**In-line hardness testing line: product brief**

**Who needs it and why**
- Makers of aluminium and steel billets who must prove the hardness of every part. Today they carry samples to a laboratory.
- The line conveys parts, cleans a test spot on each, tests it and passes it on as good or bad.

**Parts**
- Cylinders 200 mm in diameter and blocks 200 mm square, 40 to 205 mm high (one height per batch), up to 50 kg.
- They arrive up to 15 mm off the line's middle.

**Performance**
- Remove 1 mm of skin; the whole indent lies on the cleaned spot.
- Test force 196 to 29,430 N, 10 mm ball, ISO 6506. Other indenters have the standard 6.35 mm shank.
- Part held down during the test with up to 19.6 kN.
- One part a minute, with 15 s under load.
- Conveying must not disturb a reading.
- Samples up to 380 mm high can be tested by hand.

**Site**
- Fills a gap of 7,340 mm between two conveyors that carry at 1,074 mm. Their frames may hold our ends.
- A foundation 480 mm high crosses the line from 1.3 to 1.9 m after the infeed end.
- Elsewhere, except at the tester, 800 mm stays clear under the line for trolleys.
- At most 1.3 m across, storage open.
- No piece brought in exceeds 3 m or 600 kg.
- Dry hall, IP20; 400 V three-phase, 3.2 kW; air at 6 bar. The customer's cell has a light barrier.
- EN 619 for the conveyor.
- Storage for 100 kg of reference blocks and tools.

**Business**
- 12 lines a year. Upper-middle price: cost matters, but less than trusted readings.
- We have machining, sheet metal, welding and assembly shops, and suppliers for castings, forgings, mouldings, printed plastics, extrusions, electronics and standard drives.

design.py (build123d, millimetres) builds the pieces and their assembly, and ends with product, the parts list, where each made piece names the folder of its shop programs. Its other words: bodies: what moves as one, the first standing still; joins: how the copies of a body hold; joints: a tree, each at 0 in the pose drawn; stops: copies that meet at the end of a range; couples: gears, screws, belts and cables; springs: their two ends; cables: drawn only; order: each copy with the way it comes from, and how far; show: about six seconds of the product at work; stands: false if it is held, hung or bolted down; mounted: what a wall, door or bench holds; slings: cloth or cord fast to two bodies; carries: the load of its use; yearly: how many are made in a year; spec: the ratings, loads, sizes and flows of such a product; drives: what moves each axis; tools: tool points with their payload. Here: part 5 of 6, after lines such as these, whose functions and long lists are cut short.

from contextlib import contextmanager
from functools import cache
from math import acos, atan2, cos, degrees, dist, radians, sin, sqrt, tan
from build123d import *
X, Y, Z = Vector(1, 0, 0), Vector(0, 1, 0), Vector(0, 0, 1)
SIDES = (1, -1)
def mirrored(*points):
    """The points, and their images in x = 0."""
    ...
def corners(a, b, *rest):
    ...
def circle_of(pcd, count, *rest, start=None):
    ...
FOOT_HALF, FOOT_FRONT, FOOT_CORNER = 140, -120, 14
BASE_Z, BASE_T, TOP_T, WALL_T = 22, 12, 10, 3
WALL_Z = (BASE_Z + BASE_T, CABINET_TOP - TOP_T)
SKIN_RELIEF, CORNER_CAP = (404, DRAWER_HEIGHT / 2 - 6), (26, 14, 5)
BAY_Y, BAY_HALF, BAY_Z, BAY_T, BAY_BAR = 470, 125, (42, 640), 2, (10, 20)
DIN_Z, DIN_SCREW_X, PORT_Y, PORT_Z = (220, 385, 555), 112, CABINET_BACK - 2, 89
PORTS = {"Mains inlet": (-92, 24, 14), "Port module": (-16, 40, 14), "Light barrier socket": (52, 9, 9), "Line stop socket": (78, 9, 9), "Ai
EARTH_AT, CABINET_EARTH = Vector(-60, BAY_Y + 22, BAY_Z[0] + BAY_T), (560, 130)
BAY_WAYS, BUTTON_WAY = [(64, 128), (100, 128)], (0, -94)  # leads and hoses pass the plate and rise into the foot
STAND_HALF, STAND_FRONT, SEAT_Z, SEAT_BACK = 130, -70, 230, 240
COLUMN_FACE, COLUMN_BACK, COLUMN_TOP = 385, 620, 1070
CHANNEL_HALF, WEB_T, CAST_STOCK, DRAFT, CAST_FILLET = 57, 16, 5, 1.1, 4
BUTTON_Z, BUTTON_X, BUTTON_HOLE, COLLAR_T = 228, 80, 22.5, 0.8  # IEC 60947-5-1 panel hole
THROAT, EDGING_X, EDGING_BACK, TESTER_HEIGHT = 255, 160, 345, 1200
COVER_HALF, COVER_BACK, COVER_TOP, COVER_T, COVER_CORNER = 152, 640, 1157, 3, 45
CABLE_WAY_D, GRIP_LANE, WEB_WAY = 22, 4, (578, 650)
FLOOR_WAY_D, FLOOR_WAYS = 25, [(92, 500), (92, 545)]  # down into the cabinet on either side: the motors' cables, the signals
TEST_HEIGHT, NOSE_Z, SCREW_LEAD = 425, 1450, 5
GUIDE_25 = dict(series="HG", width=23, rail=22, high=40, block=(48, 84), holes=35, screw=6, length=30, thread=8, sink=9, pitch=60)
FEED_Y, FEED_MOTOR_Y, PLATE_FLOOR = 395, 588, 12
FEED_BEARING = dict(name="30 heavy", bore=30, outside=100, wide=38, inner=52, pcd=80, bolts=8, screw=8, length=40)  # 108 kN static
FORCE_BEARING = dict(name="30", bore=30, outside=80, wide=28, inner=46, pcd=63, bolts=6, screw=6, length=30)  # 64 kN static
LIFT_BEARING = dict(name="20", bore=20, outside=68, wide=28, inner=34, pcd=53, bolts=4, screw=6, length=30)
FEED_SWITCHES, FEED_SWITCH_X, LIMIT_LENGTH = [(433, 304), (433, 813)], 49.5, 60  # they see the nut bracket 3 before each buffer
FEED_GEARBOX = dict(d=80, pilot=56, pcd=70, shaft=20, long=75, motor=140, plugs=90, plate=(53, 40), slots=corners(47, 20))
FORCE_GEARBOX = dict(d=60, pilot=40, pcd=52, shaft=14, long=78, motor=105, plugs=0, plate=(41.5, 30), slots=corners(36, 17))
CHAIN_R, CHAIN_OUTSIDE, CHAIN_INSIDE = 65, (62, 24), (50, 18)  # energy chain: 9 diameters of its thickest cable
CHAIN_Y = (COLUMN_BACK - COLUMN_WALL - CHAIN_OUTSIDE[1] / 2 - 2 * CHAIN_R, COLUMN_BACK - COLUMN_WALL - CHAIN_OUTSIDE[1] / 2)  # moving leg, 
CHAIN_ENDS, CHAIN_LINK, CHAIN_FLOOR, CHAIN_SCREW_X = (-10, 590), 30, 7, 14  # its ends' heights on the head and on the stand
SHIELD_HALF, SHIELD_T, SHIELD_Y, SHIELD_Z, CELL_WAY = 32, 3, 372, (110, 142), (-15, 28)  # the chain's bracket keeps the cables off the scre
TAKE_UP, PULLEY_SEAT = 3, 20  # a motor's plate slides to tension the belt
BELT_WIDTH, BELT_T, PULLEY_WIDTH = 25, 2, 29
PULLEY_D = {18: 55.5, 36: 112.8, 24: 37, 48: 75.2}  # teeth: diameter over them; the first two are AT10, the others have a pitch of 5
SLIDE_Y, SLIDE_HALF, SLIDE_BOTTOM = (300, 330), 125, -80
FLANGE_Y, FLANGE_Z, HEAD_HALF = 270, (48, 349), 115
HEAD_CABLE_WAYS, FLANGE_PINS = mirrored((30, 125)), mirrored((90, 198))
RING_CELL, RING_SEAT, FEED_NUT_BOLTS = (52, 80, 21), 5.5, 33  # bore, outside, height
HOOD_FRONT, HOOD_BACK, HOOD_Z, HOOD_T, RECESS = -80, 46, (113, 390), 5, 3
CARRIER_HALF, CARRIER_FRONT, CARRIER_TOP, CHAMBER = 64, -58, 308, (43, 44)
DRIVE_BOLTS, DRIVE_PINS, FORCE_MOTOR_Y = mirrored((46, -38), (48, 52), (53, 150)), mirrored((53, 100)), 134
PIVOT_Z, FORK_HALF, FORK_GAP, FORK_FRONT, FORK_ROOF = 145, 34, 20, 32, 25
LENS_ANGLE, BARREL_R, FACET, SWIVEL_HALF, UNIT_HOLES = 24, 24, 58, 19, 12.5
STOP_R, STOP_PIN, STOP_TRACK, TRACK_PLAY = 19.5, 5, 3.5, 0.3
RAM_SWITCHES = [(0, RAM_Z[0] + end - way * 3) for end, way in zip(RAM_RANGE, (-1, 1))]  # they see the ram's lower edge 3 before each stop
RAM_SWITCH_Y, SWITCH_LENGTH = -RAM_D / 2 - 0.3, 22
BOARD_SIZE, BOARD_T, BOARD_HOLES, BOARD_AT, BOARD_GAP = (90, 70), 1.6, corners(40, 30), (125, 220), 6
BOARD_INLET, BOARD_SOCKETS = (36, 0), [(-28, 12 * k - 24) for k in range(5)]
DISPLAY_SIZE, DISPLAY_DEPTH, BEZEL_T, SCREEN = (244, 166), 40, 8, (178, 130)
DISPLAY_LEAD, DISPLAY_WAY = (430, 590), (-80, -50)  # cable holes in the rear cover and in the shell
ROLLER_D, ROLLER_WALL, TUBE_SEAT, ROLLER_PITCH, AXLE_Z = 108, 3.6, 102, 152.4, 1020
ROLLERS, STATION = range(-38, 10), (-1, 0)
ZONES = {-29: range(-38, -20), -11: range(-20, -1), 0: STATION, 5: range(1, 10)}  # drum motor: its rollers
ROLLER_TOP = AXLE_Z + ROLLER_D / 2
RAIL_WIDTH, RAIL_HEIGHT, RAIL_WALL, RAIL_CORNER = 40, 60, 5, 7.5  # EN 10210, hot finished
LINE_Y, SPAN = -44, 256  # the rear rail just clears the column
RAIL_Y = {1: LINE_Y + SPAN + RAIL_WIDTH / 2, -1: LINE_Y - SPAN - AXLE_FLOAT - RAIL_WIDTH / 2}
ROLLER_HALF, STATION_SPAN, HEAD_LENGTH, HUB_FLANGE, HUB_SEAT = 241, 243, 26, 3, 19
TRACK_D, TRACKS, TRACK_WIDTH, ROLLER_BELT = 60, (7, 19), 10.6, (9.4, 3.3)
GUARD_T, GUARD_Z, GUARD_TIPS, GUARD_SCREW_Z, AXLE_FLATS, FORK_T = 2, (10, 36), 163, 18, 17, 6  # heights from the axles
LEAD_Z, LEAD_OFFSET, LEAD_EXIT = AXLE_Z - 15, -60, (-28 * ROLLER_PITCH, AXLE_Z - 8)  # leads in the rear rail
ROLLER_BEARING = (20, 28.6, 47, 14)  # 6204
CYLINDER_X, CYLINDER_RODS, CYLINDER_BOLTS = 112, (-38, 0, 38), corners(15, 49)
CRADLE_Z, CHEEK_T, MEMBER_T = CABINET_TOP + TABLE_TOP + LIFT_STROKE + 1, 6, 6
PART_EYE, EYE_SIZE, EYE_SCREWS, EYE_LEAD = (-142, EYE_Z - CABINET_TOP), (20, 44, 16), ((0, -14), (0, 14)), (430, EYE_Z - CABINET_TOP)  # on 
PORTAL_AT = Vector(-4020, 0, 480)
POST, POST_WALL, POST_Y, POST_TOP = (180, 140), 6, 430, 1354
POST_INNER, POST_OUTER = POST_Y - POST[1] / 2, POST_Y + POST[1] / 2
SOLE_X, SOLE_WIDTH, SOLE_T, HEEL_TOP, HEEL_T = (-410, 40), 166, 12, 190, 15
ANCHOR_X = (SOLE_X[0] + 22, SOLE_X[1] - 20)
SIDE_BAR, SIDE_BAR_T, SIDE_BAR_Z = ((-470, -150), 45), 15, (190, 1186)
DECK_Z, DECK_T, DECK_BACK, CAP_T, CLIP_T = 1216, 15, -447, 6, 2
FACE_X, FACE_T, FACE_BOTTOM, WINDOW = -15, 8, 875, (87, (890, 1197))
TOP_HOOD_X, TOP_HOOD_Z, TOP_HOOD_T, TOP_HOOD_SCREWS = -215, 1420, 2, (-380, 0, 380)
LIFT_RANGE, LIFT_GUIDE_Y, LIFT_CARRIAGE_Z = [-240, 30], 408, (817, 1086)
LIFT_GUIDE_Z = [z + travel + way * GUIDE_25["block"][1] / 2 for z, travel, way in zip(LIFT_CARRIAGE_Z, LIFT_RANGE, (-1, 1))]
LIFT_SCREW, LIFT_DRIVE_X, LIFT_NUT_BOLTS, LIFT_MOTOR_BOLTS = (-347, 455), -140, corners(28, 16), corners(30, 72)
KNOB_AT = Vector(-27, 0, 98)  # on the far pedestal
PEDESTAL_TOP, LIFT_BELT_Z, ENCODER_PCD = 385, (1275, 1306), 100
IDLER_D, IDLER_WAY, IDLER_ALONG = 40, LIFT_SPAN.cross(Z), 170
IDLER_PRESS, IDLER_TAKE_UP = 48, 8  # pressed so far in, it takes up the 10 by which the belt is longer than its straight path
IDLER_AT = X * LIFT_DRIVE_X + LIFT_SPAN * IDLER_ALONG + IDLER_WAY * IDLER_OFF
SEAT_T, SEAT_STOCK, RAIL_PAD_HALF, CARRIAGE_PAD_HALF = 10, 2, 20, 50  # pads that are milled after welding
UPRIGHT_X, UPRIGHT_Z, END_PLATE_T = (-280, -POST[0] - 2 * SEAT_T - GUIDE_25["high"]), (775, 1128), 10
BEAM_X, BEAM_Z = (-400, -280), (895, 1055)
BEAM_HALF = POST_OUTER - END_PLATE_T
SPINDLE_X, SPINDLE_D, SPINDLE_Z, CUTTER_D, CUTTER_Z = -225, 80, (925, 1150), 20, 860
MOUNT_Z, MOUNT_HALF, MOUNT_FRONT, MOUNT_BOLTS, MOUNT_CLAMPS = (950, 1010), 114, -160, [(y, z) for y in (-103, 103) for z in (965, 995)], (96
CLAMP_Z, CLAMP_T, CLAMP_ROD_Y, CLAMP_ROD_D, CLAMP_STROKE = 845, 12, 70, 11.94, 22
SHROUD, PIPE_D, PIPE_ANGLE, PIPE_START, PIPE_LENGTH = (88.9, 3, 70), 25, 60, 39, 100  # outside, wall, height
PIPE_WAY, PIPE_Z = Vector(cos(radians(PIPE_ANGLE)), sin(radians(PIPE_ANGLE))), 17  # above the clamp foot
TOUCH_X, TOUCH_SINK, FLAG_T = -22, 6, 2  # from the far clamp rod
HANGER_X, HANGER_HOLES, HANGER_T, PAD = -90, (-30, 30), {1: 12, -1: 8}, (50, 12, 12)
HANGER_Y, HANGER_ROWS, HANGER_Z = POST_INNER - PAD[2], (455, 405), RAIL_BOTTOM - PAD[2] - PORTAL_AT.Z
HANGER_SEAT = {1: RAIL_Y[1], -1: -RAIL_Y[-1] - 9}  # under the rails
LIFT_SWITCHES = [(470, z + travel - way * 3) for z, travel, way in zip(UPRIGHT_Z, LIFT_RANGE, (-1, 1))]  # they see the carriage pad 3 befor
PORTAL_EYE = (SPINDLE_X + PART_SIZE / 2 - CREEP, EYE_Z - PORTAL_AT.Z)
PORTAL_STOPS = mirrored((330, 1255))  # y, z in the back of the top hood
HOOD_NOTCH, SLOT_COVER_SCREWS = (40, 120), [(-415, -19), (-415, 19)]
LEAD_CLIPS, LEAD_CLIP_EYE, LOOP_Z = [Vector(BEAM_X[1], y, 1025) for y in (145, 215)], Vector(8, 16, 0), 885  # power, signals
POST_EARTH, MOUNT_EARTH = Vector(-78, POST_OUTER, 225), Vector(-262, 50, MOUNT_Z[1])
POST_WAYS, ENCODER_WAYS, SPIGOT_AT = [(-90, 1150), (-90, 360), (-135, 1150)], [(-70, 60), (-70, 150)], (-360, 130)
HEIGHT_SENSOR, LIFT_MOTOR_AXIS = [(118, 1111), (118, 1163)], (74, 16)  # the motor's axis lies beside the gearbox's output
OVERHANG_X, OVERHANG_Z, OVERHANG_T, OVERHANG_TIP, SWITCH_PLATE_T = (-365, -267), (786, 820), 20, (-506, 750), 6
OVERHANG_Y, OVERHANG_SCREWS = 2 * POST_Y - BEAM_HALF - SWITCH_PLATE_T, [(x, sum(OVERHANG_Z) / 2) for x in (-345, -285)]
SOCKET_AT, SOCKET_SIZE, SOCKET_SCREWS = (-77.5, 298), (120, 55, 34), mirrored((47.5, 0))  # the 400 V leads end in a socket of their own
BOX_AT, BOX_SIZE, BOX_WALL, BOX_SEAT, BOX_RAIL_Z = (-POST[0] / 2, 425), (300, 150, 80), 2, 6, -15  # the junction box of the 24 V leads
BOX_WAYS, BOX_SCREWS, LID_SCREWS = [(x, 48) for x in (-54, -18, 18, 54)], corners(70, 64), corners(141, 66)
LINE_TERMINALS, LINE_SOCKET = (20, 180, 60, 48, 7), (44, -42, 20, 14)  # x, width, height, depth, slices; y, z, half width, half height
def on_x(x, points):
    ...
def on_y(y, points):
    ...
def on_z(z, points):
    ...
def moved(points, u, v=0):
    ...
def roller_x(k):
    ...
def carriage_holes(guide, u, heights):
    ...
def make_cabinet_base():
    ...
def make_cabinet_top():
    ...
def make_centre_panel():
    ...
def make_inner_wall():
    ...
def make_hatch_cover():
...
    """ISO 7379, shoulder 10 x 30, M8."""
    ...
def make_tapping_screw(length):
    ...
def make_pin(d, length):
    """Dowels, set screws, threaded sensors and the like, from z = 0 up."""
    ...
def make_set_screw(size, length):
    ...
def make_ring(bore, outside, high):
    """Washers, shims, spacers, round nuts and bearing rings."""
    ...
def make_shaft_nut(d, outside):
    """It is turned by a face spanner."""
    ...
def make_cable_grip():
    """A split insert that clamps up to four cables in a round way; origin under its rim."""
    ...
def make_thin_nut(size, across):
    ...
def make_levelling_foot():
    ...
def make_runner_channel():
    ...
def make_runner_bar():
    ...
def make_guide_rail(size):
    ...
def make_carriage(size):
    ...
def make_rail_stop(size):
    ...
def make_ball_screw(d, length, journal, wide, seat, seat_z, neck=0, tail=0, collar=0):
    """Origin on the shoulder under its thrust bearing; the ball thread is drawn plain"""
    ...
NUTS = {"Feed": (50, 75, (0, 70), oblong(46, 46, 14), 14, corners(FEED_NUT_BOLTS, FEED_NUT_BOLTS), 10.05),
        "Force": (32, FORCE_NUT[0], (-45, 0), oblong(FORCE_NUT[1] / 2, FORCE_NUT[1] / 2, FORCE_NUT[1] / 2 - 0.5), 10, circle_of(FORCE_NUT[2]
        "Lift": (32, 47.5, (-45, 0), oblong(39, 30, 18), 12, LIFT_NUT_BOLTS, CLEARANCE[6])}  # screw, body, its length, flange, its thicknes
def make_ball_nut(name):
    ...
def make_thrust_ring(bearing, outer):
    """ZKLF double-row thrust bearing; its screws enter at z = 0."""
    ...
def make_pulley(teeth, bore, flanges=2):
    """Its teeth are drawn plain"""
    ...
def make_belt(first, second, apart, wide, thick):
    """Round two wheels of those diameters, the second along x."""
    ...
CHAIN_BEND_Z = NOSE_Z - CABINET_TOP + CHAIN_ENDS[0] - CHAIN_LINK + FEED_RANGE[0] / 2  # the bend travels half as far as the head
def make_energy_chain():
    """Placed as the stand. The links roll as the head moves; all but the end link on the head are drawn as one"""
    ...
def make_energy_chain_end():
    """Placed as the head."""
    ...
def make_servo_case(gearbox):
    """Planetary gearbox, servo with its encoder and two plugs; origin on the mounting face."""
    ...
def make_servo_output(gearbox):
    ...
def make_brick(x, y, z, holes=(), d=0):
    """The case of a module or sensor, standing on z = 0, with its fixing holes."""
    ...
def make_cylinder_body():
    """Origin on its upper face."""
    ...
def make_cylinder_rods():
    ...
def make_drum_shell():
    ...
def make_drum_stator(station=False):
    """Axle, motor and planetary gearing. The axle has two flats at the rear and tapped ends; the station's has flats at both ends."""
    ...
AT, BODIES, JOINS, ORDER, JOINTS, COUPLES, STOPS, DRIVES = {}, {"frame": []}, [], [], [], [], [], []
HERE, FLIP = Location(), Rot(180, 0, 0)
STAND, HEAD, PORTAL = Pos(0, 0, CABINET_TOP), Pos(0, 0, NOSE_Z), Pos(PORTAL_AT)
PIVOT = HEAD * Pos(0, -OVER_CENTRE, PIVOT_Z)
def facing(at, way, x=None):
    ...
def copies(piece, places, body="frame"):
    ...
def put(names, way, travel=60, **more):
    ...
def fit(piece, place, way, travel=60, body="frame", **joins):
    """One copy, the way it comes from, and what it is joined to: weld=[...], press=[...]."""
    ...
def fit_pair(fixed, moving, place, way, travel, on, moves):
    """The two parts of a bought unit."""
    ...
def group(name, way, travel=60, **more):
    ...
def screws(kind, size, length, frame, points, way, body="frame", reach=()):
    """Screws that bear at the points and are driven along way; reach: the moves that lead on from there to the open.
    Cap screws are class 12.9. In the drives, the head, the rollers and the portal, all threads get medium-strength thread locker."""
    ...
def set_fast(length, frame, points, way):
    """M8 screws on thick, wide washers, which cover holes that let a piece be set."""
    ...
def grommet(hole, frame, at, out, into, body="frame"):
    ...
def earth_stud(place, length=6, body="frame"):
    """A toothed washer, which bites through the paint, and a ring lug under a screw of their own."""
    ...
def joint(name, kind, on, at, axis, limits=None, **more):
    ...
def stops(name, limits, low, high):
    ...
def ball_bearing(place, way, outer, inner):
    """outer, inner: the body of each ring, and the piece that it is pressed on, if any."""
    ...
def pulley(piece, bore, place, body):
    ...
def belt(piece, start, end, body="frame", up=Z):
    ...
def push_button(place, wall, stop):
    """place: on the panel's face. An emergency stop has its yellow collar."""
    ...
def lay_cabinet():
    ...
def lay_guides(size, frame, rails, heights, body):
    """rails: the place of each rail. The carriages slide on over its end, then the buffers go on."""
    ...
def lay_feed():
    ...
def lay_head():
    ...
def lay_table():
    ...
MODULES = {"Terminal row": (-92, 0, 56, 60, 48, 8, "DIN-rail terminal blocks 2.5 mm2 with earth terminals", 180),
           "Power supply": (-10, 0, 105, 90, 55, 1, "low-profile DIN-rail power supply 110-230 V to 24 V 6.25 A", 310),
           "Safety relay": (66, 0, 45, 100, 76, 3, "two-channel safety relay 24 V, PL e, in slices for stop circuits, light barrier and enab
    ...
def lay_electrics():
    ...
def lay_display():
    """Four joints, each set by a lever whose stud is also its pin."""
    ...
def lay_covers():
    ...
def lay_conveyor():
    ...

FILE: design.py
def lay_portal_frame():
    face = fit("Face plate", PORTAL, None)
    bar = fit("Face stiffener", PORTAL, -Z, weld=[face])
    deck, posts = fit("Deck", PORTAL, -X, weld=[face]), []
    for s, side in zip(SIDES, ("Far", "Near")):
        middle = PORTAL * Pos(0, s * POST_Y, 0)
        post = fit(side + " post", PORTAL, s * Y, 160, weld=[face, bar, deck])
        sole = fit("Sole plate", middle, -Z, weld=[post])
        heel = fit("Heel", middle, -X, weld=[sole, post])
        plate = fit("Heel plate", middle * Pos(0, 0, HEEL_TOP + HEEL_T / 2) * (HERE if s > 0 else FLIP), -X, weld=[heel, post])
        fit("Pedestal stay", PORTAL * Pos(0, s * LIFT_SCREW[1], 0), -X, weld=[post])
        for z, other in zip(SIDE_BAR_Z, (plate, deck)):
            fit("Side bar", PORTAL * Pos(0, s * (POST_OUTER + SIDE_BAR_T / 2), z), s * Y, weld=[post, other])
        for z in HANGER_ROWS:
            fit("Tapped pad", PORTAL * facing((HANGER_X, s * HANGER_Y, z), s * Y, X), -s * Y, 20, weld=[post])
        fit("Rail pad", PORTAL * Pos(-POST[0], s * LIFT_GUIDE_Y, sum(LIFT_GUIDE_Z) / 2) * (HERE if s > 0 else FLIP), -X, 20, weld=[post])
        posts.append(post)
    fit("Suction pipe", PORTAL * facing((*SPIGOT_AT, DECK_Z - PIPE_D / 2), -X), -Z, 30, weld=[deck])  # to the plant's extraction
    cap = fit("Cap plate", PORTAL, Z, weld=[*posts, face])
    fit("Hood baffle", PORTAL, Z, weld=[cap])
    for y in (-100, 250):
        fit("Cable clip", PORTAL * Pos(-190, y, POST_TOP + CAP_T), Z, weld=[cap])
    grommet(12, PORTAL, (*ENCODER_WAYS[0], POST_TOP + CAP_T), Z, cap)
    grommet(20, PORTAL, (*ENCODER_WAYS[1], DECK_Z), -Z, deck)
    for at in on_y(POST_INNER, POST_WAYS):
        grommet(25, PORTAL, at, -Y, posts[0])
    screws("Set", 12, 16, PORTAL, [(x, s * POST_Y, 16) for x in ANCHOR_X for s in SIDES], -Z)


def lay_line_boxes():
    """400 V and 24 V each have their own way out of the far post."""
    socket, box = PORTAL * facing(*on_y(POST_OUTER, [SOCKET_AT]), Y, X), PORTAL * Pos(*on_y(POST_OUTER, [BOX_AT]))
    earth_stud(PORTAL * facing(POST_EARTH, Y, -Z))
    grommet(25, PORTAL, *on_y(POST_OUTER, [SOCKET_AT]), Y, "Far post-1")
    fit("Power socket", socket, Y, 20)
    screws("Cap", 5, 40, socket, on_z(SOCKET_SIZE[2], SOCKET_SCREWS), -Z)
    case = fit("Junction box", box, Y, 20)
    screws("Button", 5, 10, box, on_y(BOX_WALL, BOX_SCREWS), -Y)
    for at in on_y(BOX_WALL, BOX_WAYS):
        fit("Cable grip", box * facing(at, Y, X), Y, 15, press=["Far post-1"])
    seat = box * Pos(0, BOX_SEAT, BOX_RAIL_Z)
    rail = fit("DIN rail", seat, Y, 20)
    screws("Button", 5, 6, seat, mirrored((DIN_SCREW_X, 1, 0)), -Y)
    fit("Line terminals", seat * Pos(LINE_TERMINALS[0], 0, 0), Y, 30, snap=[rail])
    fit("Line socket", box * Pos(-BOX_SIZE[0] / 2, *LINE_SOCKET[:2]) * Rot(0, 0, 90), -X, 40, snap=[case])
    fit("Junction box lid", box, Y, 20)
    screws("Button", 4, 10, box, on_y(BOX_SIZE[2], LID_SCREWS), -Y)


def lay_spindle():
    lift, clamp, axis = "portal lift", "part clamp", PORTAL * Pos(SPINDLE_X, 0, 0)
    mount = fit("Spindle mount", PORTAL, X, 20, lift)
    screws("Cap", 6, 30, PORTAL, on_x(BEAM_X[1] + 20, MOUNT_BOLTS), -X, lift)
    earth_stud(PORTAL * facing(MOUNT_EARTH, Z, -Y), 10, lift)
    put(copies("Cable clamp", [PORTAL * Pos(clip) for clip in LEAD_CLIPS], lift), X, 20)
    screws("Button", 5, 10, PORTAL, [clip + X * 2 for clip in LEAD_CLIPS], -X, lift)
    fit("Touch switch", axis * facing((TOUCH_X, CLAMP_ROD_Y, MOUNT_Z[1] - 0.5), -Z), Z, 30, lift)
    fit("Thin nut M8x1", axis * Pos(TOUCH_X, CLAMP_ROD_Y, MOUNT_Z[1] - TOUCH_SINK), Z, 15, lift)
    unit = fit_pair("Spindle", "Spindle rotor", axis, Z, 140, lift, "milling spindle")
    JOINS.append([unit[0], mount, "clamp"])
    screws("Cap", 6, 45, PORTAL, [(MOUNT_FRONT - 10, -24, z) for z in MOUNT_CLAMPS], Y, lift)
    fit("Spot facer", axis, -Z, 50, "milling spindle")
    seats = [axis * Pos(0, s * CLAMP_ROD_Y, CLAMP_Z + CLAMP_T) for s in SIDES]
    with group("clamp foot", -Z, 120):
        foot = fit("Clamp foot", axis * Pos(0, 0, CLAMP_Z), None, body=clamp)
        shroud = fit("Cutter shroud", axis * Pos(0, 0, CLAMP_Z + CLAMP_T), Z, 30, clamp, weld=[foot])
        fit("Suction pipe", axis * facing(PIPE_WAY * PIPE_START + Z * (CLAMP_Z + CLAMP_T + PIPE_Z), PIPE_WAY), PIPE_WAY, 30, clamp, weld=[shroud])
        rods = put(copies("Clamp rod", seats, clamp), Z, 15)
        put(copies("Clamp spring", seats, clamp), Z, 180)
    tops = [axis * Pos(0, s * CLAMP_ROD_Y, MOUNT_Z[1]) for s in SIDES]
    flag = fit("Touch flag", tops[0], Z, 20, clamp)
    fit("Washer M8", tops[1], Z, 20, clamp)
    put(copies("Nut M8", [top * Pos(0, 0, under) for top, under in zip(tops, (FLAG_T, 1.6))], clamp), Z, 20)
    joint("milling spindle", "hinge", lift, axis.position + Z * SPINDLE_Z[0], Z)
    joint(clamp, "slide", lift, seats[0].position, Z, [0, CLAMP_STROKE])
    stops(clamp, [0, CLAMP_STROKE], [flag, mount], [rods[0], mount])
    # 2.2 kW at 6000 rpm. A plunge of 0.03 a turn, 0.015 an edge, asks 3.0 N m in aluminium (2000 N/mm2) for 0.4 s and 6.4 in steel (4300) for 0.7 s; steel is cut at 3000 rpm, which takes 2.0 kW.
    DRIVES.append({"joint": "milling spindle", "by": unit, "rated": 3.5, "peak": 10.5, "speed": 36000})


def lay_portal():
    lift, drive, top, wide = "portal lift", "lift motor", DECK_Z + DECK_T, LIFT_BEARING["wide"]
    spindles = {s: (f"{side} lift screw", PORTAL * Pos(LIFT_SCREW[0], s * LIFT_SCREW[1], 0)) for s, side in zip(SIDES, ("far", "near"))}
    with group("portal", -X, 2300):
        lay_portal_frame()
        flange = PORTAL * Pos(LIFT_DRIVE_X, 0, DECK_Z)
        motor = fit_pair("Lift gearmotor", "Lift gearmotor hub", flange, -X, 500, "frame", drive)
        screws("Cap", 8, 20, flange, on_z(-10, LIFT_MOTOR_BOLTS), Z)
        ends = lay_guides(25, PORTAL, [Pos(-POST[0] - SEAT_T, s * LIFT_GUIDE_Y, 0) * Rot(0, 0, -90) for s in SIDES], LIFT_CARRIAGE_Z, lift)
        for _, axis in spindles.values():
            fit("Pedestal", axis * Pos(0, 0, HEEL_TOP + HEEL_T), Z, 25)
        fit("Knob", spindles[1][1] * facing(KNOB_AT + Z * (HEEL_TOP + HEEL_T), -X), -X, 15)
        with group("crossbeam", None, path=[Z * 18, -X * 320]):
            beam = fit("Crossbeam", PORTAL, None, body=lift)
            for s in SIDES:
                middle = PORTAL * Pos(0, s * POST_Y, sum(UPRIGHT_Z) / 2) * (HERE if s > 0 else FLIP)
                upright = fit("Upright", middle, X, body=lift, weld=[beam])
                if s > 0:
                    fit("Switch plate", PORTAL * Pos(0, OVERHANG_Y, 0), -Y, 20, lift, weld=[upright])
                fit("Carriage pad", middle, X, 20, lift, weld=[upright])
                fit("Nut pad", spindles[s][1] * Pos(0, 0, BEAM_Z[0]), -Z, 20, lift, weld=[beam])
                fit("End plate", PORTAL * Pos(0, s * (BEAM_HALF + END_PLATE_T / 2), 0), s * Y, body=lift, weld=[beam])
            for body, axis in spindles.values():
                with group(body, -Z, 520):  # a sleeve on its inner ring presses the bearing on; the outer ring slips into the pedestal as the crossbeam is lowered
                    screw = put(copies("Lift screw", axis * Pos(0, 0, top), body) + copies("Lift nut", axis * Pos(0, 0, BEAM_Z[0] - SEAT_T) * FLIP, lift), None)
                    ball_bearing(axis * Pos(0, 0, PEDESTAL_TOP - ROLLER_BEARING[3]), -Z, ("frame", None), (body, screw[0]))
                screws("Cap", 6, 20, axis, on_z(BEAM_Z[0] - SEAT_T - NUTS["Lift"][4], LIFT_NUT_BOLTS), Z, lift)
            lay_spindle()
        screws("Cap", 6, 22, PORTAL, on_x(UPRIGHT_X[1] - POST_WALL, carriage_holes(GUIDE_25, LIFT_GUIDE_Y, LIFT_CARRIAGE_Z)), X, lift)
        put(copies("Limit switch", [PORTAL * facing(p, X) for p in on_x(UPRIGHT_X[1] + SEAT_T + 1.5, LIFT_SWITCHES)]), -X, 20)
        put(copies("Thin nut M12x1", [PORTAL * facing(p, -X, Z) for p in on_x(-POST[0], LIFT_SWITCHES)]), -X, 55)
        eye, = on_y(POST_INNER, [PORTAL_EYE])
        fit("Portal sensor", PORTAL * facing(eye, Y) * Pos(0, 0, -15), -Y, 35)
        fit("Thin nut M12x1", PORTAL * facing(eye, -Y, X), -Y, 20)
        fit("Overhang switch", PORTAL * Pos(0, OVERHANG_Y, 0), -Y, 30, lift)
        screws("Cap", 5, 25, PORTAL, on_y(OVERHANG_Y - OVERHANG_T, OVERHANG_SCREWS), Y, lift)
        with group("drive shaft", Z, 240):
            fit("Drive shaft", flange, None, body=drive)
            hubs = [pulley("Lift drive pulley", 20, PORTAL * Pos(LIFT_DRIVE_X, 0, z), drive) for z in LIFT_BELT_Z]
        for (s, (body, axis)), z, hub in zip(spindles.items(), LIFT_BELT_Z, hubs):
            fit_pair("Thrust bearing 20 outer ring", "Thrust bearing 20 inner ring", axis * Pos(0, 0, top + wide) * FLIP, Z, 110, "frame", body)
            screws("Cap", 6, 30, axis, on_z(top + wide - 7, bearing_holes(LIFT_BEARING)), -Z)
            cover = PORTAL * Pos(0, s * LIFT_SCREW[1], top)
            fit("Slot cover", cover, Z, 20)
            screws("Button", 4, 10, cover, on_z(TOP_HOOD_T, SLOT_COVER_SCREWS), -Z)
            fit("Lock nut M20", axis * Pos(0, 0, top + wide), Z, 80, body)
            wheel = pulley("Lift screw pulley", 14, axis * Pos(0, 0, z), body)
            band = belt("Lift belt", *[p.position + Z * (z + PULLEY_WIDTH / 2) for p in (axis, PORTAL * Pos(LIFT_DRIVE_X, 0, 0))], up=s * Z)  # it drops over this pulley, which has no upper flange
            idler, stud = body.replace("screw", "idler"), PORTAL * Pos(IDLER_AT.X, s * IDLER_AT.Y, top)
            fit_pair("Idler stud", "Idler roller", stud, Vector(IDLER_WAY.X, s * IDLER_WAY.Y), IDLER_PRESS + 3, "frame", idler)
            screws("Cap", 10, 30, stud, [(0, 0, -DECK_T)], Z)
            joint(idler, "hinge", "frame", stud.position, Z)  # it runs on the belt's back; its slot tensions the belt
            joint(body, "hinge", "frame", axis.position + Z * top, Z)
            COUPLES.append({"follows": body, "drive": drive, "between": [wheel, hub], "belt": band} if s > 0 else {"follows": drive, "drive": body, "between": [hub, wheel], "belt": band})
        cap = PORTAL * Pos(LIFT_DRIVE_X, 0, POST_TOP + CAP_T)
        fit("Lift encoder", cap, Z)
        screws("Cap", 5, 12, cap, on_z(6, circle_of(ENCODER_PCD, 4)), -Z)
        with group("top hood", Z, 220):
            fit("Top hood", PORTAL, None)
            for at in on_x(DECK_BACK - TOP_HOOD_T, PORTAL_STOPS):
                push_button(PORTAL * facing(at, -X), TOP_HOOD_T, True)
        fit("Back guard", PORTAL, -X, 30)
        screws("Button", 5, 10, PORTAL, [(DECK_BACK - 2 * TOP_HOOD_T, y, top - DECK_T / 2) for y in TOP_HOOD_SCREWS], X)
        fit("Height sensor", PORTAL * Pos(FACE_X, HEIGHT_SENSOR[0][0], sum(z for _, z in HEIGHT_SENSOR) / 2), X, 20)
        screws("Cap", 5, 20, PORTAL, on_x(FACE_X + 14, HEIGHT_SENSOR), -X)
    lay_line_boxes()
    for s, side in zip(SIDES, ("Far", "Near")):
        hanger, thick = PORTAL * Pos(HANGER_X, 0, 0) * Rot(0, 0, 90 - 90 * s), HANGER_T[s]
        put(copies(side + " hanger", hanger), None, path=[-Z * 2, X * 200, -Z * 150])
        set_fast(25 if s > 0 else 20, hanger, [(x, HANGER_Y - thick, z) for x in HANGER_HOLES for z in HANGER_ROWS], Y)
        set_fast(25 if s > 0 else 20, hanger, [(x, HANGER_SEAT[s], HANGER_Z - thick) for x in HANGER_HOLES], Z)
    joint(lift, "slide", "frame", PORTAL_AT + Vector(LIFT_SCREW[0], 0, BEAM_Z[0]), Z, LIFT_RANGE)
    joint(drive, "hinge", "frame", flange.position, Z)
    stops(lift, LIFT_RANGE, *ends)
    COUPLES.append({"follows": spindles[-1][0], "drive": lift, "ratio": -360 / SCREW_LEAD, "between": screw, "unit": True})
    DRIVES.append({"joint": lift, "by": motor, "rated": 9000, "peak": 18000, "speed": 12, "brake": True})  # 1.2 N m x 10 on leads of 5


PARTS = {"Billet": (0, -410, -1108, -1454, -2207, -2554, -3207, PORTAL_AT.X + SPINDLE_X, -5610), "Block": (-755, -1828, -2882, -3613, -3934, -4480, -5224),
         "Passed block": (365, 1330), "Passed billet": (1000,), "Failed billet": (695,)}
PART_STEPS = {}  # how far each part rides in one cycle; the outfeed zone closes up
INFEED_STEP, OUTFEED_STEP = 250, 90


def lay_parts():
    """The parts only lie on the rollers, which carry them off along x by friction, the foremost first"""
    row = sorted((x, piece) for piece, places in PARTS.items() for x in places)
    PART_STEPS.update({f"part at {x:.0f}": OUTFEED_STEP if x > 0 else INFEED_STEP for x, _ in row})
    for k, ((x, piece), (body, step)) in enumerate(zip(row, PART_STEPS.items()), 1):
        put(copies(piece, Pos(x, 0, ROLLER_TOP), body), None, path=[Z * 14, X * max(1, PORTAL_AT.X + 300 - x), -Y * 500])
        joint(body, "slide", "station lift" if x == 0 else "frame", (x, 0, ROLLER_TOP), X, [0, step], loose=True, after=dict(list(PART_STEPS.items())[k:]))


lay_cabinet()
lay_feed()
lay_table()
lay_head()
lay_electrics()
lay_covers()
lay_display()
lay_conveyor()
lay_portal()
lay_parts()


# ---------------------------------------------------------------- cables and hoses

CABLES = []
SIDE_GAP = (STAND_HALF + COVER_HALF - COVER_T) / 2  # cables are tied side by side to the column's ribs, under the rear cover


def cable(d, *legs, finish="black rubber"):
    """legs: (body, frame, corners). Each corner is rounded as widely as its two straights allow: to three diameters or more, and at most to the energy chain's radius."""
    bodies, points = zip(*[(body, (frame * Pos(p)).position) for body, frame, leg in legs for p in leg])
    ways = [(b - a).normalized() for a, b in zip(points, points[1:])]
    shares = [0, *[tan(radians(a.get_angle(b)) / 2) for a, b in zip(ways, ways[1:])], 0]
    radii = [(b - a).length / max(s + t, 1e-6) for a, b, s, t in zip(points, points[1:], shares, shares[1:])]
    stations = [[bodies[0], points[0], ways[0]]]
    for body, p, share, a, b, *room in zip(bodies[1:], points[1:], shares[1:], ways, ways[1:], radii, radii[1:]):
        r = min(CHAIN_R, *room)
        middle = [[body, p + (b - a).normalized() * r * (sqrt(1 + share ** 2) - 1), (a + b).normalized()]] if share > 0.4 else []
        stations += [[body, p - a * r * share, a], *middle, [body, p + b * r * share, b]]
    stations.append([bodies[-1], points[-1], ways[-1]])
    CABLES.append({"d": d, "finish": finish, "through": [s for s, after in zip(stations, stations[1:]) if (after[1] - s[1]).length > 0.5] + stations[-1:]})


def fixed(*points):
    return "frame", HERE, points


def terminal(name, x, y, side, *rises):
    """A module's terminal on its top (1) or underside (-1), at x and so far before the plate, and corners straight over or under it."""
    _, row, _, high = MODULES[name][:4]
    return [(x, BAY_Y + BAY_T + y, DIN_Z[row] + side * (high / 2 + rise)) for rise in (0, *rises)]


def from_the_port(name, module, x, y):
    port = PORTS[name][0]
    return fixed((port, PORT_Y - 28, PORT_Z), (x, BAY_Y + BAY_T + y, PORT_Z), *terminal(module, x, y, -1))


def up_the_column(source, way, u, v, lane, *corners):
    """From the bay through one of the floor's ways, out into the gap beside the column, and on."""
    x, y = mirrored(*FLOOR_WAYS)[way]
    side, x, y = 1 if x > 0 else -1, x + u, y + v
    rise = [(x, y, DIN_Z[2] - 60)] * (y > BAY_Y + 60)  # before the drives
    return [fixed(*source, *rise, (x, y, WALL_Z[1] - 8)), ("frame", STAND, [(x, y, 30), (x, y, 60), (side * SIDE_GAP, lane, 170), *corners])]


def plug_heights(gearbox, flange):
    """Of a gearmotor's power plug and encoder plug."""
    return flange - gearbox["long"] - 41, flange - gearbox["long"] - gearbox["motor"] - 9


def to_the_display(lane):
    """From a pocket of the column through the rear cover's grommet and, with slack for swing and tilt, into the panel PC."""
    y, z = DISPLAY_LEAD[0] + lane, DISPLAY_LEAD[1]
    return [("frame", STAND, [(COVER_HALF - 6, y, z), (COVER_HALF + 4, y, z), (225 + lane, y, z), (275 + 2 * lane, 350, z + 100)]),
            ("display tilt", DISPLAY, [(DISPLAY_WAY[0] + lane, DISPLAY_WAY[1], depth) for depth in (-DISPLAY_DEPTH - 55, -DISPLAY_DEPTH - 2, -16)])]

def wire_bay():
    green = dict(finish="green plastic")
    cable(7, from_the_port("Mains inlet", "Terminal row", -92, 22))
    cable(3, fixed(*terminal("Terminal row", -116, 20, -1), EARTH_AT + Vector(-56, 0, 2.75), EARTH_AT + Vector(-16, 0, 2.75)), **green)
    x, (y, z) = WALL_T - FOOT_HALF + 2.75, CABINET_EARTH
    cable(3, fixed(*terminal("Terminal row", -108, 28, -1, 60), (x, y - 36, z), (x, y - 16, z)), **green)
    cable(6, fixed(*terminal("Terminal row", -70, 22, -1, 40), *terminal("Power supply", -25, 22, -1, 25)[::-1]))
    cable(6, fixed(*terminal("Terminal row", -104, 26, 1), *terminal("Feed drive", -104, 26, -1)))
    cable(6, fixed(*terminal("Terminal row", -116, 14, 1, 210), *terminal("Force drive", 20, 14, -1, 25)[::-1]))
    cable(4, fixed(*terminal("Power supply", -40, 28, 1), *terminal("PLC", -40, 28, -1)))
    cable(4, fixed(*terminal("Power supply", 20, 28, 1, 30), *terminal("Safety relay", 50, 28, 1, 25)[::-1]))
    cable(4, fixed(*terminal("Air valve", 94, 24, 1), *terminal("PLC", 94, 24, -1)))
    cable(4, fixed(*terminal("Safety relay", 66, 20, 1), *terminal("PLC", 66, 20, -1)))
    x = PORTS["Port module"][0]
    cable(6, fixed((x, PORT_Y - 28, PORT_Z), (x, BAY_Y + 70, PORT_Z), (x, BAY_Y + 70, 275), *terminal("PLC", x, 50, -1, 25)[::-1]))
    for name in ("Light barrier socket", "Line stop socket"):
        cable(5, from_the_port(name, "Safety relay", PORTS[name][0], 52))
    for drive, x, to in (("Feed drive", 58, -20), ("Force drive", 76, 36)):
        middle = MODULES[drive][0]
        cable(4, fixed(*terminal("Safety relay", x, 52, 1, 20), (x, BAY_Y + 88, 325), (to, BAY_Y + 88, 455), *terminal(drive, to, 32, -1, 25)[::-1]))
        cable(5, fixed(*terminal("PLC", middle, 30, 1), *terminal(drive, middle, 30, -1)))
    cable(6, from_the_port("Air inlet", "Air valve", 113, 36), finish="blue plastic")

    def to_the_foot(module, way, u, v, lane, *corners):
        (x, z), (a, b) = BAY_WAYS[way], moved([BUTTON_WAY], *lane)[0]
        return [fixed(*terminal(module, x + u, 26 - v, -1), (x + u, BAY_Y + 28 - v, z + v), (x + u, BAY_Y - 60, z + v), (4 * a, b, 560), (a, b, WALL_Z[1] - 40), (a, b, WALL_Z[1] - 4)), ("frame", STAND, [(a, b, 6), (a, b, 50), *corners])]

    for k, (x, lane) in enumerate(((-BUTTON_X, (-4, 4)), (0, (0, 6)), (BUTTON_X, (4, 4))), -1):
        cable(3.5, *to_the_foot("Safety relay", 0, 5 * k, 0, lane, (x, -84, BUTTON_Z - 60), (x, -84, BUTTON_Z - 10)))
    for s in SIDES:
        cable(4, *to_the_foot("Air valve", 1, 3 * s, 0, (3 * s, -4), (s * CYLINDER_X, -100, 130), (s * CYLINDER_X, -100, 196), (s * CYLINDER_X, -56, 196)), finish="blue plastic")


def wire_column():
    power, encoder = plug_heights(FEED_GEARBOX, COLUMN_TOP + FEED_BEARING["wide"])
    for d, u, v, lane, z, plug in ((8, -4, -2, 492, power, -52), (6, 5, 2, 506, encoder, -50)):
        source = terminal("Feed drive", u - FLOOR_WAYS[0][0], 28 + v, 1)
        cable(d, *up_the_column(source, 1, u, v, lane, (-SIDE_GAP, lane, z - 150), (-SIDE_GAP, FEED_MOTOR_Y, z), (plug, FEED_MOTOR_Y, z)))
    tail, (low, high) = FEED_SWITCH_X + LIMIT_LENGTH, FEED_SWITCHES
    for x, v, lane, (y, z), more in ((66, -3, low[0], low, []), (72, 3, 462, high, [(SIDE_GAP, 462, high[1] - 120)])):
        way = up_the_column(terminal("PLC", x, 50, 1, 20), 2, -7, v, lane)
        cable(3, way[0], ("frame", STAND, [*way[1][2][:2], (82, lane, 100), (SIDE_GAP, lane, 170), *more, (SIDE_GAP, y, z), (tail, y, z)]))
    (x, z), y, outside = PART_EYE, THROAT - EYE_SIZE[2] / 2, -EDGING_X - 3
    way = up_the_column(terminal("PLC", -66, 50, 1, 20), 3, 7, 0, 450)
    cable(3, way[0], ("frame", STAND, [*way[1][2][:2], (-82, 450, 100), (-SIDE_GAP, 450, 170), (-SIDE_GAP, 450, 260), (-115, EYE_LEAD[0], 330), (-115, *EYE_LEAD), (-COVER_HALF - 2, *EYE_LEAD),
                                       (outside - 3, *EYE_LEAD), (outside, EYE_LEAD[0] - 50, z), (outside, y, z), (x - EYE_SIZE[0] / 2, y, z)]))
    y, z = DISPLAY_LEAD[0] + 4, DISPLAY_LEAD[1]
    cable(7, *up_the_column(terminal("PLC", 82, 50, 1, 20), 2, 2, 5, 552, (SIDE_GAP, 552, 480), (112, 545, 540), (112, y, z)), *to_the_display(4))


def wire_head():
    """Six cables roll in the energy chain behind the feed screw, each between dividers; power passes the right grips, the measuring signals the left."""
    head, ram, (way_x, way_z) = "head feed", "force ram", HEAD_CABLE_WAYS[0]
    (power, encoder), board_x = plug_heights(FORCE_GEARBOX, CARRIER_TOP + FORCE_BEARING["wide"]), CARRIER_HALF + BOARD_GAP + BOARD_T + 6

    def through_the_chain(side, u, v, x):
        """From a place in the web's grip, along the chain's lane x."""
        y, z, bottom = WEB_WAY[0] + u * GRIP_LANE, WEB_WAY[1] + v * GRIP_LANE, CHAIN_BEND_Z - CHAIN_R
        return [("frame", STAND, [(side * (CHANNEL_HALF + WEB_T + 4), y, z), (side * CHANNEL_HALF, y, z), (x, y + 4, z), (x, CHAIN_Y[1], CHAIN_ENDS[1]), (x, CHAIN_Y[1], bottom), (x, CHAIN_Y[0], bottom)]),
                (head, HEAD, [(x, CHAIN_Y[0], CHAIN_ENDS[0] - CHAIN_LINK), (x, CHAIN_Y[0], CHAIN_ENDS[0])])]

    def to_the_web(source, way, u, v, lane, grip, x, detour=None):
        side = -1 if way % 2 else 1
        y, z = WEB_WAY[0] + grip[0] * GRIP_LANE, WEB_WAY[1] + grip[1] * GRIP_LANE
        return [*up_the_column(source, way, u, v, lane, *detour or [(side * SIDE_GAP, lane, z - 80), (side * SIDE_GAP, y, z)]), *through_the_chain(side, *grip, x)]

    def past_the_screw(x, side, high, u, v):
        """Along the bracket's wing at that height, and through a place in the slide's grip."""
        wing, way, z = side * (SHIELD_HALF + 5), side * way_x + u * GRIP_LANE, way_z + v * GRIP_LANE
        return head, HEAD, [(x, CHAIN_Y[0], 60), (wing, CHAIN_Y[0], high), (wing, 430, high), (wing, SHIELD_Y - 10, high), (way, SLIDE_Y[1] + 12, z), (way, FLANGE_Y - 10, z)]

    def on_the_drive(u, v):
        return terminal("Force drive", FLOOR_WAYS[0][0] + u, 28 + v, 1)

    cable(6, *to_the_web(on_the_drive(-5, -3), 0, -5, -3, 492, (-1, -1), 21), past_the_screw(21, 1, 113, -1, -1), (head, HEAD, [(26, 235, 121), (0, 200, encoder), (0, FORCE_MOTOR_Y + 40, encoder)]))
    cable(7, *to_the_web(on_the_drive(4, 2), 0, 4, 2, 506, (1, -1), 12), past_the_screw(12, 1, 125, -1, 1), (head, HEAD, [(26, 232, 129), (0, 215, power), (0, FORCE_MOTOR_Y + 42, power)]))
    inlet, = moved([BOARD_INLET], *BOARD_AT)
    cable(7, *to_the_web(terminal("PLC", 93, 50, 1, 20), 2, 3, -4, 540, (-1, 1), 2.5, [(SIDE_GAP, 540, 500), (120, 552, 580), (112, 556, WEB_WAY[1] + GRIP_LANE)]), past_the_screw(2.5, 1, 137, 1, 1),
          (head, HEAD, [(34, 215, 129), (14, 205, 175), (14, 205, 220), (board_x + 24, 205, 220), (board_x + 24, *inlet), (board_x, *inlet)]))
    display = [(body, frame, points[::-1]) for body, frame, points in to_the_display(-4)[::-1]]
    pocket = [(96, DISPLAY_LEAD[0] - 4, DISPLAY_LEAD[1]), (96, 540, 690), *[(96, WEB_WAY[0] + GRIP_LANE, WEB_WAY[1] + rise) for rise in (40, GRIP_LANE)]]
    cable(4, *display, ("frame", STAND, pocket), *through_the_chain(1, 1, 1, -7), past_the_screw(-7, -1, 131, -1, 1),
          (head, HEAD, [(-34, 225, 129), (-20, 209, 180), (-20, 209, 223), (-90, 209, 223), (-90, 70, 160)]), (ram, PIVOT, [(-80, 40, 0), (-80, 13.5, 0)]))  # camera
    cable(5, *to_the_web(terminal("PLC", -93, 50, 1, 20), 3, -3, -4, 538, (-1, -1), -21.5), past_the_screw(-21.5, -1, 119, 1, -1),
          (head, HEAD, [(-26, 205, 121), (-16, 201, 175), (-16, 201, 217), (-82, 201, 217), (-84, 15, 190), (-CARRIER_HALF, 15, 190), (-CHAMBER[0] - 8, 15, 190)]), (ram, HEAD, [(-31, 14, 193)]))  # load cell
    x, z = CELL_WAY
    cable(5, *to_the_web(terminal("PLC", -82, 50, 1, 20), 3, -3, 4, 550, (1, 1), x), (head, HEAD, [(x, CHAIN_Y[0], z), (x, CHAIN_Y[0] - 15.5, z), (x, FEED_Y + sqrt((RING_CELL[1] / 2) ** 2 - x ** 2), z)]))  # clamp load cell
    socket = lambda k, pin=0: [p for y, z in moved([BOARD_SOCKETS[k]], *BOARD_AT) for p in ((board_x + 14, y - 26, z + pin), (board_x + 14, y, z + pin), (board_x, y, z + pin))]
    cable(3, (ram, PIVOT, [(80, 13.5, 0), (80, 45, 0)]), (head, HEAD, socket(0)))  # stepper
    cable(2.5, (ram, PIVOT, [(SWIVEL_HALF + 18.3, 0, STOP_R), (48, 0, STOP_R)]), (head, HEAD, [(CARRIER_HALF + 14, 6, PIVOT_Z + 20), *socket(1)]))  # home switch
    lens = lambda along, aside, x=0: MIRROR_AT + LENS_WAY * along + LENS_SIDE * aside + X * x
    cable(2.5, ("tool swivel", PIVOT, [lens(100, 13.5), lens(84, 14.5), lens(64, 16, 10)]),
          (head, HEAD, [(18, 34, HOOD_Z[0] + 8), (38, 15, HOOD_Z[0] + 12), (CARRIER_HALF + 8, 15, HOOD_Z[0] + 12), (72, 40, 140), (72, 44, 200), *socket(2)]))  # ring light
    cable(2.5, (head, HEAD, [(15, -39, 162), (29, -39, 162), (38.5, -28, 164), (38.5, -18, 190), (38.5, 6, 190), (38.5, 15, 190), (CARRIER_HALF + 14, 15, 190), *socket(3)]))  # read head
    for (x, z), v in zip(RAM_SWITCHES, (-1, 1)):
        tail, top = RAM_SWITCH_Y - SWITCH_LENGTH, CARRIER_TOP + 7 + 1.5 * v
        cable(2.5, (head, HEAD, [(x, tail, z), (x, tail - 9, z), (24 - 2 * v, -66, z + 8), (34 - 2 * v, -63, 270), (47 - 2 * v, -60, top), (61, -53, top + 2), (71 + 2 * v, -36, top), (78 + 2 * v, -12, 224), *socket(4, 1.3 * v)]))


def wire_line():
    """The leads of conveyor and portal run inside the far post: 400 V and earth to the power socket, 24 V through the grips to the junction box's terminals."""
    lift, middle = "portal lift", BOX_AT[0] + LINE_TERMINALS[0]
    grips = [(x + u, z + v, k) for k, (x, z) in enumerate(moved(BOX_WAYS, *BOX_AT)) for u, v in corners(GRIP_LANE, GRIP_LANE)]
    places = iter(grips)

    def to_the_terminals():
        x, z, k = next(places)
        row, top = POST_OUTER + BOX_SEAT + (26 if z > BOX_AT[1] + BOX_WAYS[0][1] else 16), BOX_AT[1] + BOX_RAIL_Z + LINE_TERMINALS[2] / 2
        return [(x, POST_Y + (z - top - 33) * 4, z), (x, POST_OUTER + BOX_WALL + 2, z), (x, row, z), (x, row, top)]

    def to_the_socket(u, v):
        x, z = SOCKET_AT[0] + u, SOCKET_AT[1] + v
        return [(-30 + u, POST_Y - 30 + 2 * v, 600), (-30 + u, POST_Y - 30 + 2 * v, z + 40), (x, POST_Y - 20, z), (x, POST_OUTER + 14, z)]

    def into_the_post(way, u, v, end):
        x, z = POST_WAYS[way]
        return "frame", PORTAL, [(x + u, POST_INNER - 4, z + v), (x + u, POST_INNER + 8, z + v), (x + 2 * u, POST_Y - 20 + 2 * v, z + v), *end]

    def hanging(clip, v, u, way):
        """From a clip on the crossbeam, in a loop that is long enough for the lift's whole stroke."""
        eye, (x, z) = LEAD_CLIPS[clip] + LEAD_CLIP_EYE + Y * v, POST_WAYS[2]
        return [(lift, PORTAL, [eye + Z * 8, eye - Z * 8]),
                ("frame", PORTAL, [(eye.X, eye.Y, LOOP_Z - u), (x + u, eye.Y + 30, LOOP_Z - u), (x + u, 290 + u, 1060), (x + way[0], 310 + u, z + way[1])])]

    over = lambda clip, v, high: LEAD_CLIPS[clip] + LEAD_CLIP_EYE + Vector(0, v, high)
    cable(9, (lift, PORTAL, [(SPINDLE_X, 12, SPINDLE_Z[1] + 9), (SPINDLE_X, 70, SPINDLE_Z[1] + 9), over(0, 2, 100)]), *hanging(0, 2, 0, (3, 4)), into_the_post(2, 3, 4, to_the_socket(4, 4)))
    x, y = LIFT_DRIVE_X + LIFT_MOTOR_AXIS[0], LIFT_MOTOR_AXIS[1] + 74
    cable(8, ("frame", PORTAL, [(x, y, DECK_Z - 190), (x, y + 40, DECK_Z - 190), (-70, 280, 1146), (-85, 320, 1146)]), into_the_post(0, 5, -4, to_the_socket(-1, -6)))
    cable(4, (lift, PORTAL, [MOUNT_EARTH + Vector(0, 16, 2.75), MOUNT_EARTH + Vector(0, 45, 2.75), (-268, 120, 1075), over(0, -4.5, 50)]), *hanging(0, -4.5, -12, (-6, 4)), into_the_post(2, -6, 4, to_the_socket(-7, 3)), finish="green plastic")
    x, y, z = OVERHANG_X[1] - 12, OVERHANG_Y - OVERHANG_T / 2, OVERHANG_Z[1]
    cable(4, (lift, PORTAL, [(x, y, z), (x, y, z + 40), (-262, 325, z + 80), (-270, 290, 1030), (-272, 280, 1085), over(1, 2.5, 60)]), *hanging(1, 2.5, 14, (3, -6)), into_the_post(2, 3, -6, to_the_terminals()))
    x, y = SPINDLE_X + TOUCH_X, CLAMP_ROD_Y
    cable(3, (lift, PORTAL, [(x, y, MOUNT_Z[1] - 0.5 - SWITCH_LENGTH), (x, y, MOUNT_Z[0] - 2), (x, y, MOUNT_Z[0] - 16), (x - 4, 128, MOUNT_Z[0] - 16), (-258, 190, 1080), over(1, -2.5, 55)]),
          *hanging(1, -2.5, 8, (-3, -6)), into_the_post(2, -3, -6, to_the_terminals()))
    x, z = PORTAL_EYE
    cable(3, ("frame", PORTAL, [(x, POST_INNER + 30, z), (x, POST_Y, z), *to_the_terminals()]))
    tail = UPRIGHT_X[1] + SEAT_T + 1.5 + LIMIT_LENGTH
    for (y, z), more in zip(LIFT_SWITCHES, (0, 12)):
        cable(3, ("frame", PORTAL, [(tail, y, z), (tail + 20 + more, y, z), *to_the_terminals()]))
    (x, y), deck = ENCODER_WAYS[1], DECK_Z + DECK_T
    cable(5, ("frame", PORTAL, [(LIFT_DRIVE_X + 33, 28, POST_TOP + 26), *[(*ENCODER_WAYS[0], POST_TOP + rise) for rise in (26, 8, 0, -30)], (x + 4, y, deck + 40), (x + 4, y, DECK_Z - 4), (x + 4, y, DECK_Z - 40), (-88, 320, 1156.5)]),
          into_the_post(0, 2, 6.5, to_the_terminals()))
    cable(4, ("frame", PORTAL, [(FACE_X + 7, 92, 1126), (FACE_X + 7, 76, 1126), (FACE_X - 28, 76, 1126), (-93, 320, 1144)]), into_the_post(0, -3, -6, to_the_terminals()))
    for stop, z in PORTAL_STOPS:
        v = stop / 110
        cable(4, ("frame", PORTAL, [(DECK_BACK + 41.2, stop, z), (DECK_BACK + 75, stop, z), (-300, 0.25 * stop, deck + 4), (-170, 95 + 2 * v, deck + 4), (x - 35, y - 20 + v, deck + 24), (x - 3, y + v, deck + 24), (x - 3, y + v, DECK_Z - 4),
                                    (x - 3, y + v, DECK_Z - 50 + v), (-96, 320, 1152 + v)]), into_the_post(0, -6, 2 + v, to_the_terminals()))

    def along_the_rail(hole, lane, u, v):
        (x, z), rail, (way_x, way_z) = LEAD_EXIT, RAIL_Y[1], POST_WAYS[1]
        way, inner = 1 if hole < x else -1, rail - RAIL_WIDTH / 2
        return [fixed((hole, inner, LEAD_Z), (hole, rail + lane, LEAD_Z), (hole + way * 60, rail + lane, LEAD_Z), (x + u, rail + lane, z + v), (x + u, rail + RAIL_WIDTH / 2 + 2, z + v), (x + u, rail + 50 + v, z + v),
                      (x + u, rail + 50 + v, PORTAL_AT.Z + way_z + v), (PORTAL_AT.X + way_x + u, rail + 50 + v, PORTAL_AT.Z + way_z + v)), into_the_post(1, u, v, to_the_terminals())]

    for k, hole, lane, exit_lane in zip(ZONES, LEAD_HOLES, (0, -5, -2.5, -2.5), circle_of(10, 4, start=180)):  # each from a fuse terminal of its own
        x, y = roller_x(k), LINE_Y + (STATION_SPAN + CHEEK_T / 2 if k in STATION else (ROLLER_HALF + SPAN - FORK_T) / 2)
        cable(4.5, ("station lift" if k in STATION else "frame", HERE, [(x, y, AXLE_Z - 10), (x - 4, y, LEAD_Z - 1.5), (x - 24, y, LEAD_Z - 1), (hole, y - 6, LEAD_Z)]), *along_the_rail(hole, lane, *exit_lane))
    cable(4, ("frame", PORTAL, [POST_EARTH + Vector(0, 2.75, 16), POST_EARTH + Vector(0, 2.75, 28), POST_EARTH + Vector(0, 14, SOCKET_AT[1] - SOCKET_SIZE[1] / 2 - POST_EARTH.Z)]), finish="green plastic")
    (y, z), under = LINE_SOCKET[:2], BOX_RAIL_Z - LINE_TERMINALS[2] / 2
    for d, x, v, lane in ((4.5, -55, -8, BOX_SEAT + 12), (4.5, -55, -1, BOX_SEAT + 18), (5, -25, 8, BOX_SEAT + 24)):  # the supply's two cores of 4 mm2, the signals
        cable(d, ("frame", PORTAL * Pos(*on_y(POST_OUTER, [BOX_AT])), [(28 - BOX_SIZE[0] / 2, y + v, z - 8), (-105, y + v, z - 8), (-80, lane + 6, under - 22), (x, lane, under - 22), (x, lane, under)]))
    mouth = [Vector(SPINDLE_X, 0, CLAMP_Z + CLAMP_T + PIPE_Z) + PIPE_WAY * (PIPE_START + PIPE_LENGTH + more) for more in (0, 70)]
    cable(21, ("part clamp", PORTAL, mouth), ("frame", PORTAL, [(-62, 300, 1080), (-200, SPIGOT_AT[1] + 30, DECK_Z - 25), (-290, SPIGOT_AT[1], DECK_Z - PIPE_D / 2), (*SPIGOT_AT, DECK_Z - PIPE_D / 2)]))


wire_bay()
wire_column()
wire_head()
wire_line()

if __name__ == "__main__":
    assembly = Compound(children=[
        AT["Cabinet base"][0] * make_cabinet_base(),  # Cabinet base-1
        *[place * make_levelling_foot() for place in AT["Levelling foot"]],  # Levelling foot
        *[place * make_thin_nut(12, 18) for place in AT["Thin nut M12"]],  # Thin nut M12
        *[place * make_inner_wall() for place in AT["Inner wall"]],  # Inner wall
        *[place * make_bay_bar() for place in AT["Bay bar"]],  # Bay bar
        AT["Centre panel"][0] * make_centre_panel(),  # Centre panel-1
        *[place * make_outer_wall() for place in AT["Outer wall"]],  # Outer wall
        *[place * make_kick_plate() for place in AT["Kick plate"]],  # Kick plate
        AT["Cabinet top"][0] * make_cabinet_top(),  # Cabinet top-1
        *[place * make_runner_channel() for place in AT["Runner channel"]],  # Runner channel
        *[place * make_runner_bar() for place in AT["Runner bar"]],  # Runner bar
        *[place * make_screw(4, 6, "button") for place in AT["Button screw M4x6"]],  # Button screw M4x6
        *[place * make_drawer_tray() for place in AT["Drawer tray"]],  # Drawer tray
        *[place * make_drawer_grip() for place in AT["Drawer grip"]],  # Drawer grip
        *[place * make_wing_rib() for place in AT["Wing rib"]],  # Wing rib
        *[place * make_drawer_skin() for place in AT["Drawer skin"]],  # Drawer skin
        *[place * make_hatch_cover() for place in AT["Hatch cover"]],  # Hatch cover
        *[place * make_rim_strip() for place in AT["Rim strip"]],  # Rim strip
        *[place * make_screw(4, 12, "button") for place in AT["Button screw M4x12"]],  # Button screw M4x12
        *[place * make_mat() for place in AT["Mat"]],  # Mat
        *[place * make_brick(*CORNER_CAP) for place in AT["Corner cap"]],  # Corner cap
        *[place * make_pin(10, 20) for place in AT["Dowel 10x20"]],  # Dowel 10x20
        AT["Stand"][0] * make_stand(),  # Stand-1
        *[place * make_screw(12, 35) for place in AT["Cap screw M12x35"]],  # Cap screw M12x35
        *[place * make_guide_rail(35) for place in AT["Rail 35"]],  # Rail 35
        *[place * make_screw(8, 35) for place in AT["Cap screw M8x35"]],  # Cap screw M8x35
        *[place * make_screw(8, 30) for place in AT["Cap screw M8x30"]],  # Cap screw M8x30
        *[place * make_carriage(35) for place in AT["Carriage 35"]],  # Carriage 35
        *[place * make_rail_stop(35) for place in AT["Rail buffer 35"]],  # Rail buffer 35
        *[place * make_pin(12, LIMIT_LENGTH) for place in AT["Limit switch"]],  # Limit switch
        *[place * make_thin_nut(12, 18) for place in AT["Thin nut M12x1"]],  # Thin nut M12x1
        AT["Slide"][0] * make_slide(),  # Slide-1
        *[place * make_pin(12, 40) for place in AT["Dowel 12x40"]],  # Dowel 12x40
        *[place * make_cable_grip() for place in AT["Cable grip"]],  # Cable grip
        AT["Nut bracket"][0] * make_nut_bracket(),  # Nut bracket-1
        *[place * make_screw(12, 30) for place in AT["Cap screw M12x30"]],  # Cap screw M12x30
        AT["Chain bracket"][0] * make_chain_bracket(),  # Chain bracket-1
        AT["Energy chain"][0] * make_energy_chain(),  # Energy chain-1
        AT["Energy chain end"][0] * make_energy_chain_end(),  # Energy chain end-1
        *[place * make_screw(5, 16, "button") for place in AT["Button screw M5x16"]],  # Button screw M5x16
        *[place * make_screw(4, 25) for place in AT["Cap screw M4x25"]],  # Cap screw M4x25
        AT["Clamp load cell"][0] * make_ring(*RING_CELL),  # Clamp load cell-1
        AT["Feed screw"][0] * make_ball_screw(NUTS["Feed"][0], 720, FEED_BEARING["bore"], FEED_BEARING["wide"], PULLEY_SEAT, 83),  # Feed screw-1
        AT["Feed nut"][0] * make_ball_nut("Feed"),  # Feed nut-1
        *[place * make_shoulder_screw() for place in AT["Shoulder screw"]],  # Shoulder screw
        *[place * make_pin(8, 30) for place in AT["Dowel 8x30"]],  # Dowel 8x30
        AT["Top plate"][0] * make_top_plate(),  # Top plate-1
        AT["Thrust bearing 30 heavy outer ring"][0] * make_thrust_ring(FEED_BEARING, True),  # Thrust bearing 30 heavy outer ring-1
        AT["Thrust bearing 30 heavy inner ring"][0] * make_thrust_ring(FEED_BEARING, False),  # Thrust bearing 30 heavy inner ring-1
        *[place * make_screw(8, 40) for place in AT["Cap screw M8x40"]],  # Cap screw M8x40
        AT["Thrust bearing 30 outer ring"][0] * make_thrust_ring(FORCE_BEARING, True),  # Thrust bearing 30 outer ring-1
        AT["Thrust bearing 30 inner ring"][0] * make_thrust_ring(FORCE_BEARING, False),  # Thrust bearing 30 inner ring-1
        *[place * make_screw(6, 30) for place in AT["Cap screw M6x30"]],  # Cap screw M6x30
        *[place * make_shaft_nut(30, 45) for place in AT["Lock nut M30"]],  # Lock nut M30
        AT["Feed motor plate"][0] * make_feed_motor_plate(),  # Feed motor plate-1
        AT["Motor plate"][0] * make_motor_plate(),  # Motor plate-1
        AT["Feed gearmotor"][0] * make_servo_case(FEED_GEARBOX),  # Feed gearmotor-1
        AT["Feed gearmotor shaft"][0] * make_servo_output(FEED_GEARBOX),  # Feed gearmotor shaft-1
        *[place * make_screw(5, 14) for place in AT["Cap screw M5x14"]],  # Cap screw M5x14
        *[place * make_screw(5, 20) for place in AT["Cap screw M5x20"]],  # Cap screw M5x20
        AT["Feed screw pulley"][0] * make_pulley(36, PULLEY_SEAT),  # Feed screw pulley-1
        *[place * make_set_screw(5, 8) for place in AT["Set screw M5x8"]],  # Set screw M5x8
        AT["Feed motor pulley"][0] * make_pulley(18, FEED_GEARBOX["shaft"]),  # Feed motor pulley-1
        AT["Feed belt"][0] * make_belt(PULLEY_D[36], PULLEY_D[18], FEED_MOTOR_Y - FEED_Y, BELT_WIDTH, BELT_T),  # Feed belt-1
        AT["Table"][0] * make_table(),  # Table-1
        *[place * make_cylinder_body() for place in AT["Lift cylinder"]],  # Lift cylinder
        *[place * make_cylinder_rods() for place in AT["Lift cylinder rods"]],  # Lift cylinder rods
        *[place * make_screw(5, 30) for place in AT["Cap screw M5x30"]],  # Cap screw M5x30
        AT["Part sensor"][0] * make_brick(*EYE_SIZE, EYE_SCREWS, 4),  # Part sensor-1

        *[place * make_tapping_screw(25) for place in AT["Tapping screw 3.5x25"]],  # Tapping screw 3.5x25
        AT["Thin nut M8x1"][0] * make_thin_nut(8, 13),  # Thin nut M8x1-1
        *[place * make_cradle_member() for place in AT["Cradle member"]],  # Cradle member
        *[place * make_cradle_cheek() for place in AT["Cradle cheek"]],  # Cradle cheek
        AT["Cradle bar"][0] * make_cradle_bar(),  # Cradle bar-1
        *[place * make_glide() for place in AT["Glide"]],  # Glide
        *[place * make_shoe_pad() for place in AT["Shoe pad"]],  # Shoe pad
        *[place * make_centring_shoe() for place in AT["Centring shoe"]],  # Centring shoe
        *[place * make_screw(5, 14, "button") for place in AT["Button screw M5x14"]],  # Button screw M5x14
        *[place * make_screw(6, 16, "button") for place in AT["Button screw M6x16"]],  # Button screw M6x16
        *[place * make_roller_tube() for place in AT["Roller tube"]],  # Roller tube
        *[place * make_plain_hub() for place in AT["Plain hub"]],  # Plain hub
        *[place * make_ring(ROLLER_BEARING[1] + 0.04, *ROLLER_BEARING[2:]) for place in AT["Bearing 6204 outer ring"]],  # Bearing 6204 outer ring
        *[place * make_ring(*ROLLER_BEARING[:2], ROLLER_BEARING[3]) for place in AT["Bearing 6204 inner ring"]],  # Bearing 6204 inner ring
        AT["Station axle"][0] * make_station_axle(),  # Station axle-1
        *[place * make_belt_hub() for place in AT["Belt hub"]],  # Belt hub
        AT["Station drum motor stator"][0] * make_drum_stator(station=True),  # Station drum motor stator-1
        AT["Station drum motor shell"][0] * make_drum_shell(),  # Station drum motor shell-1
        *[place * make_belt(TRACK_D, TRACK_D, ROLLER_PITCH, *ROLLER_BELT) for place in AT["Roller belt"]],  # Roller belt
        AT["Anvil"][0] * make_anvil(),  # Anvil-1
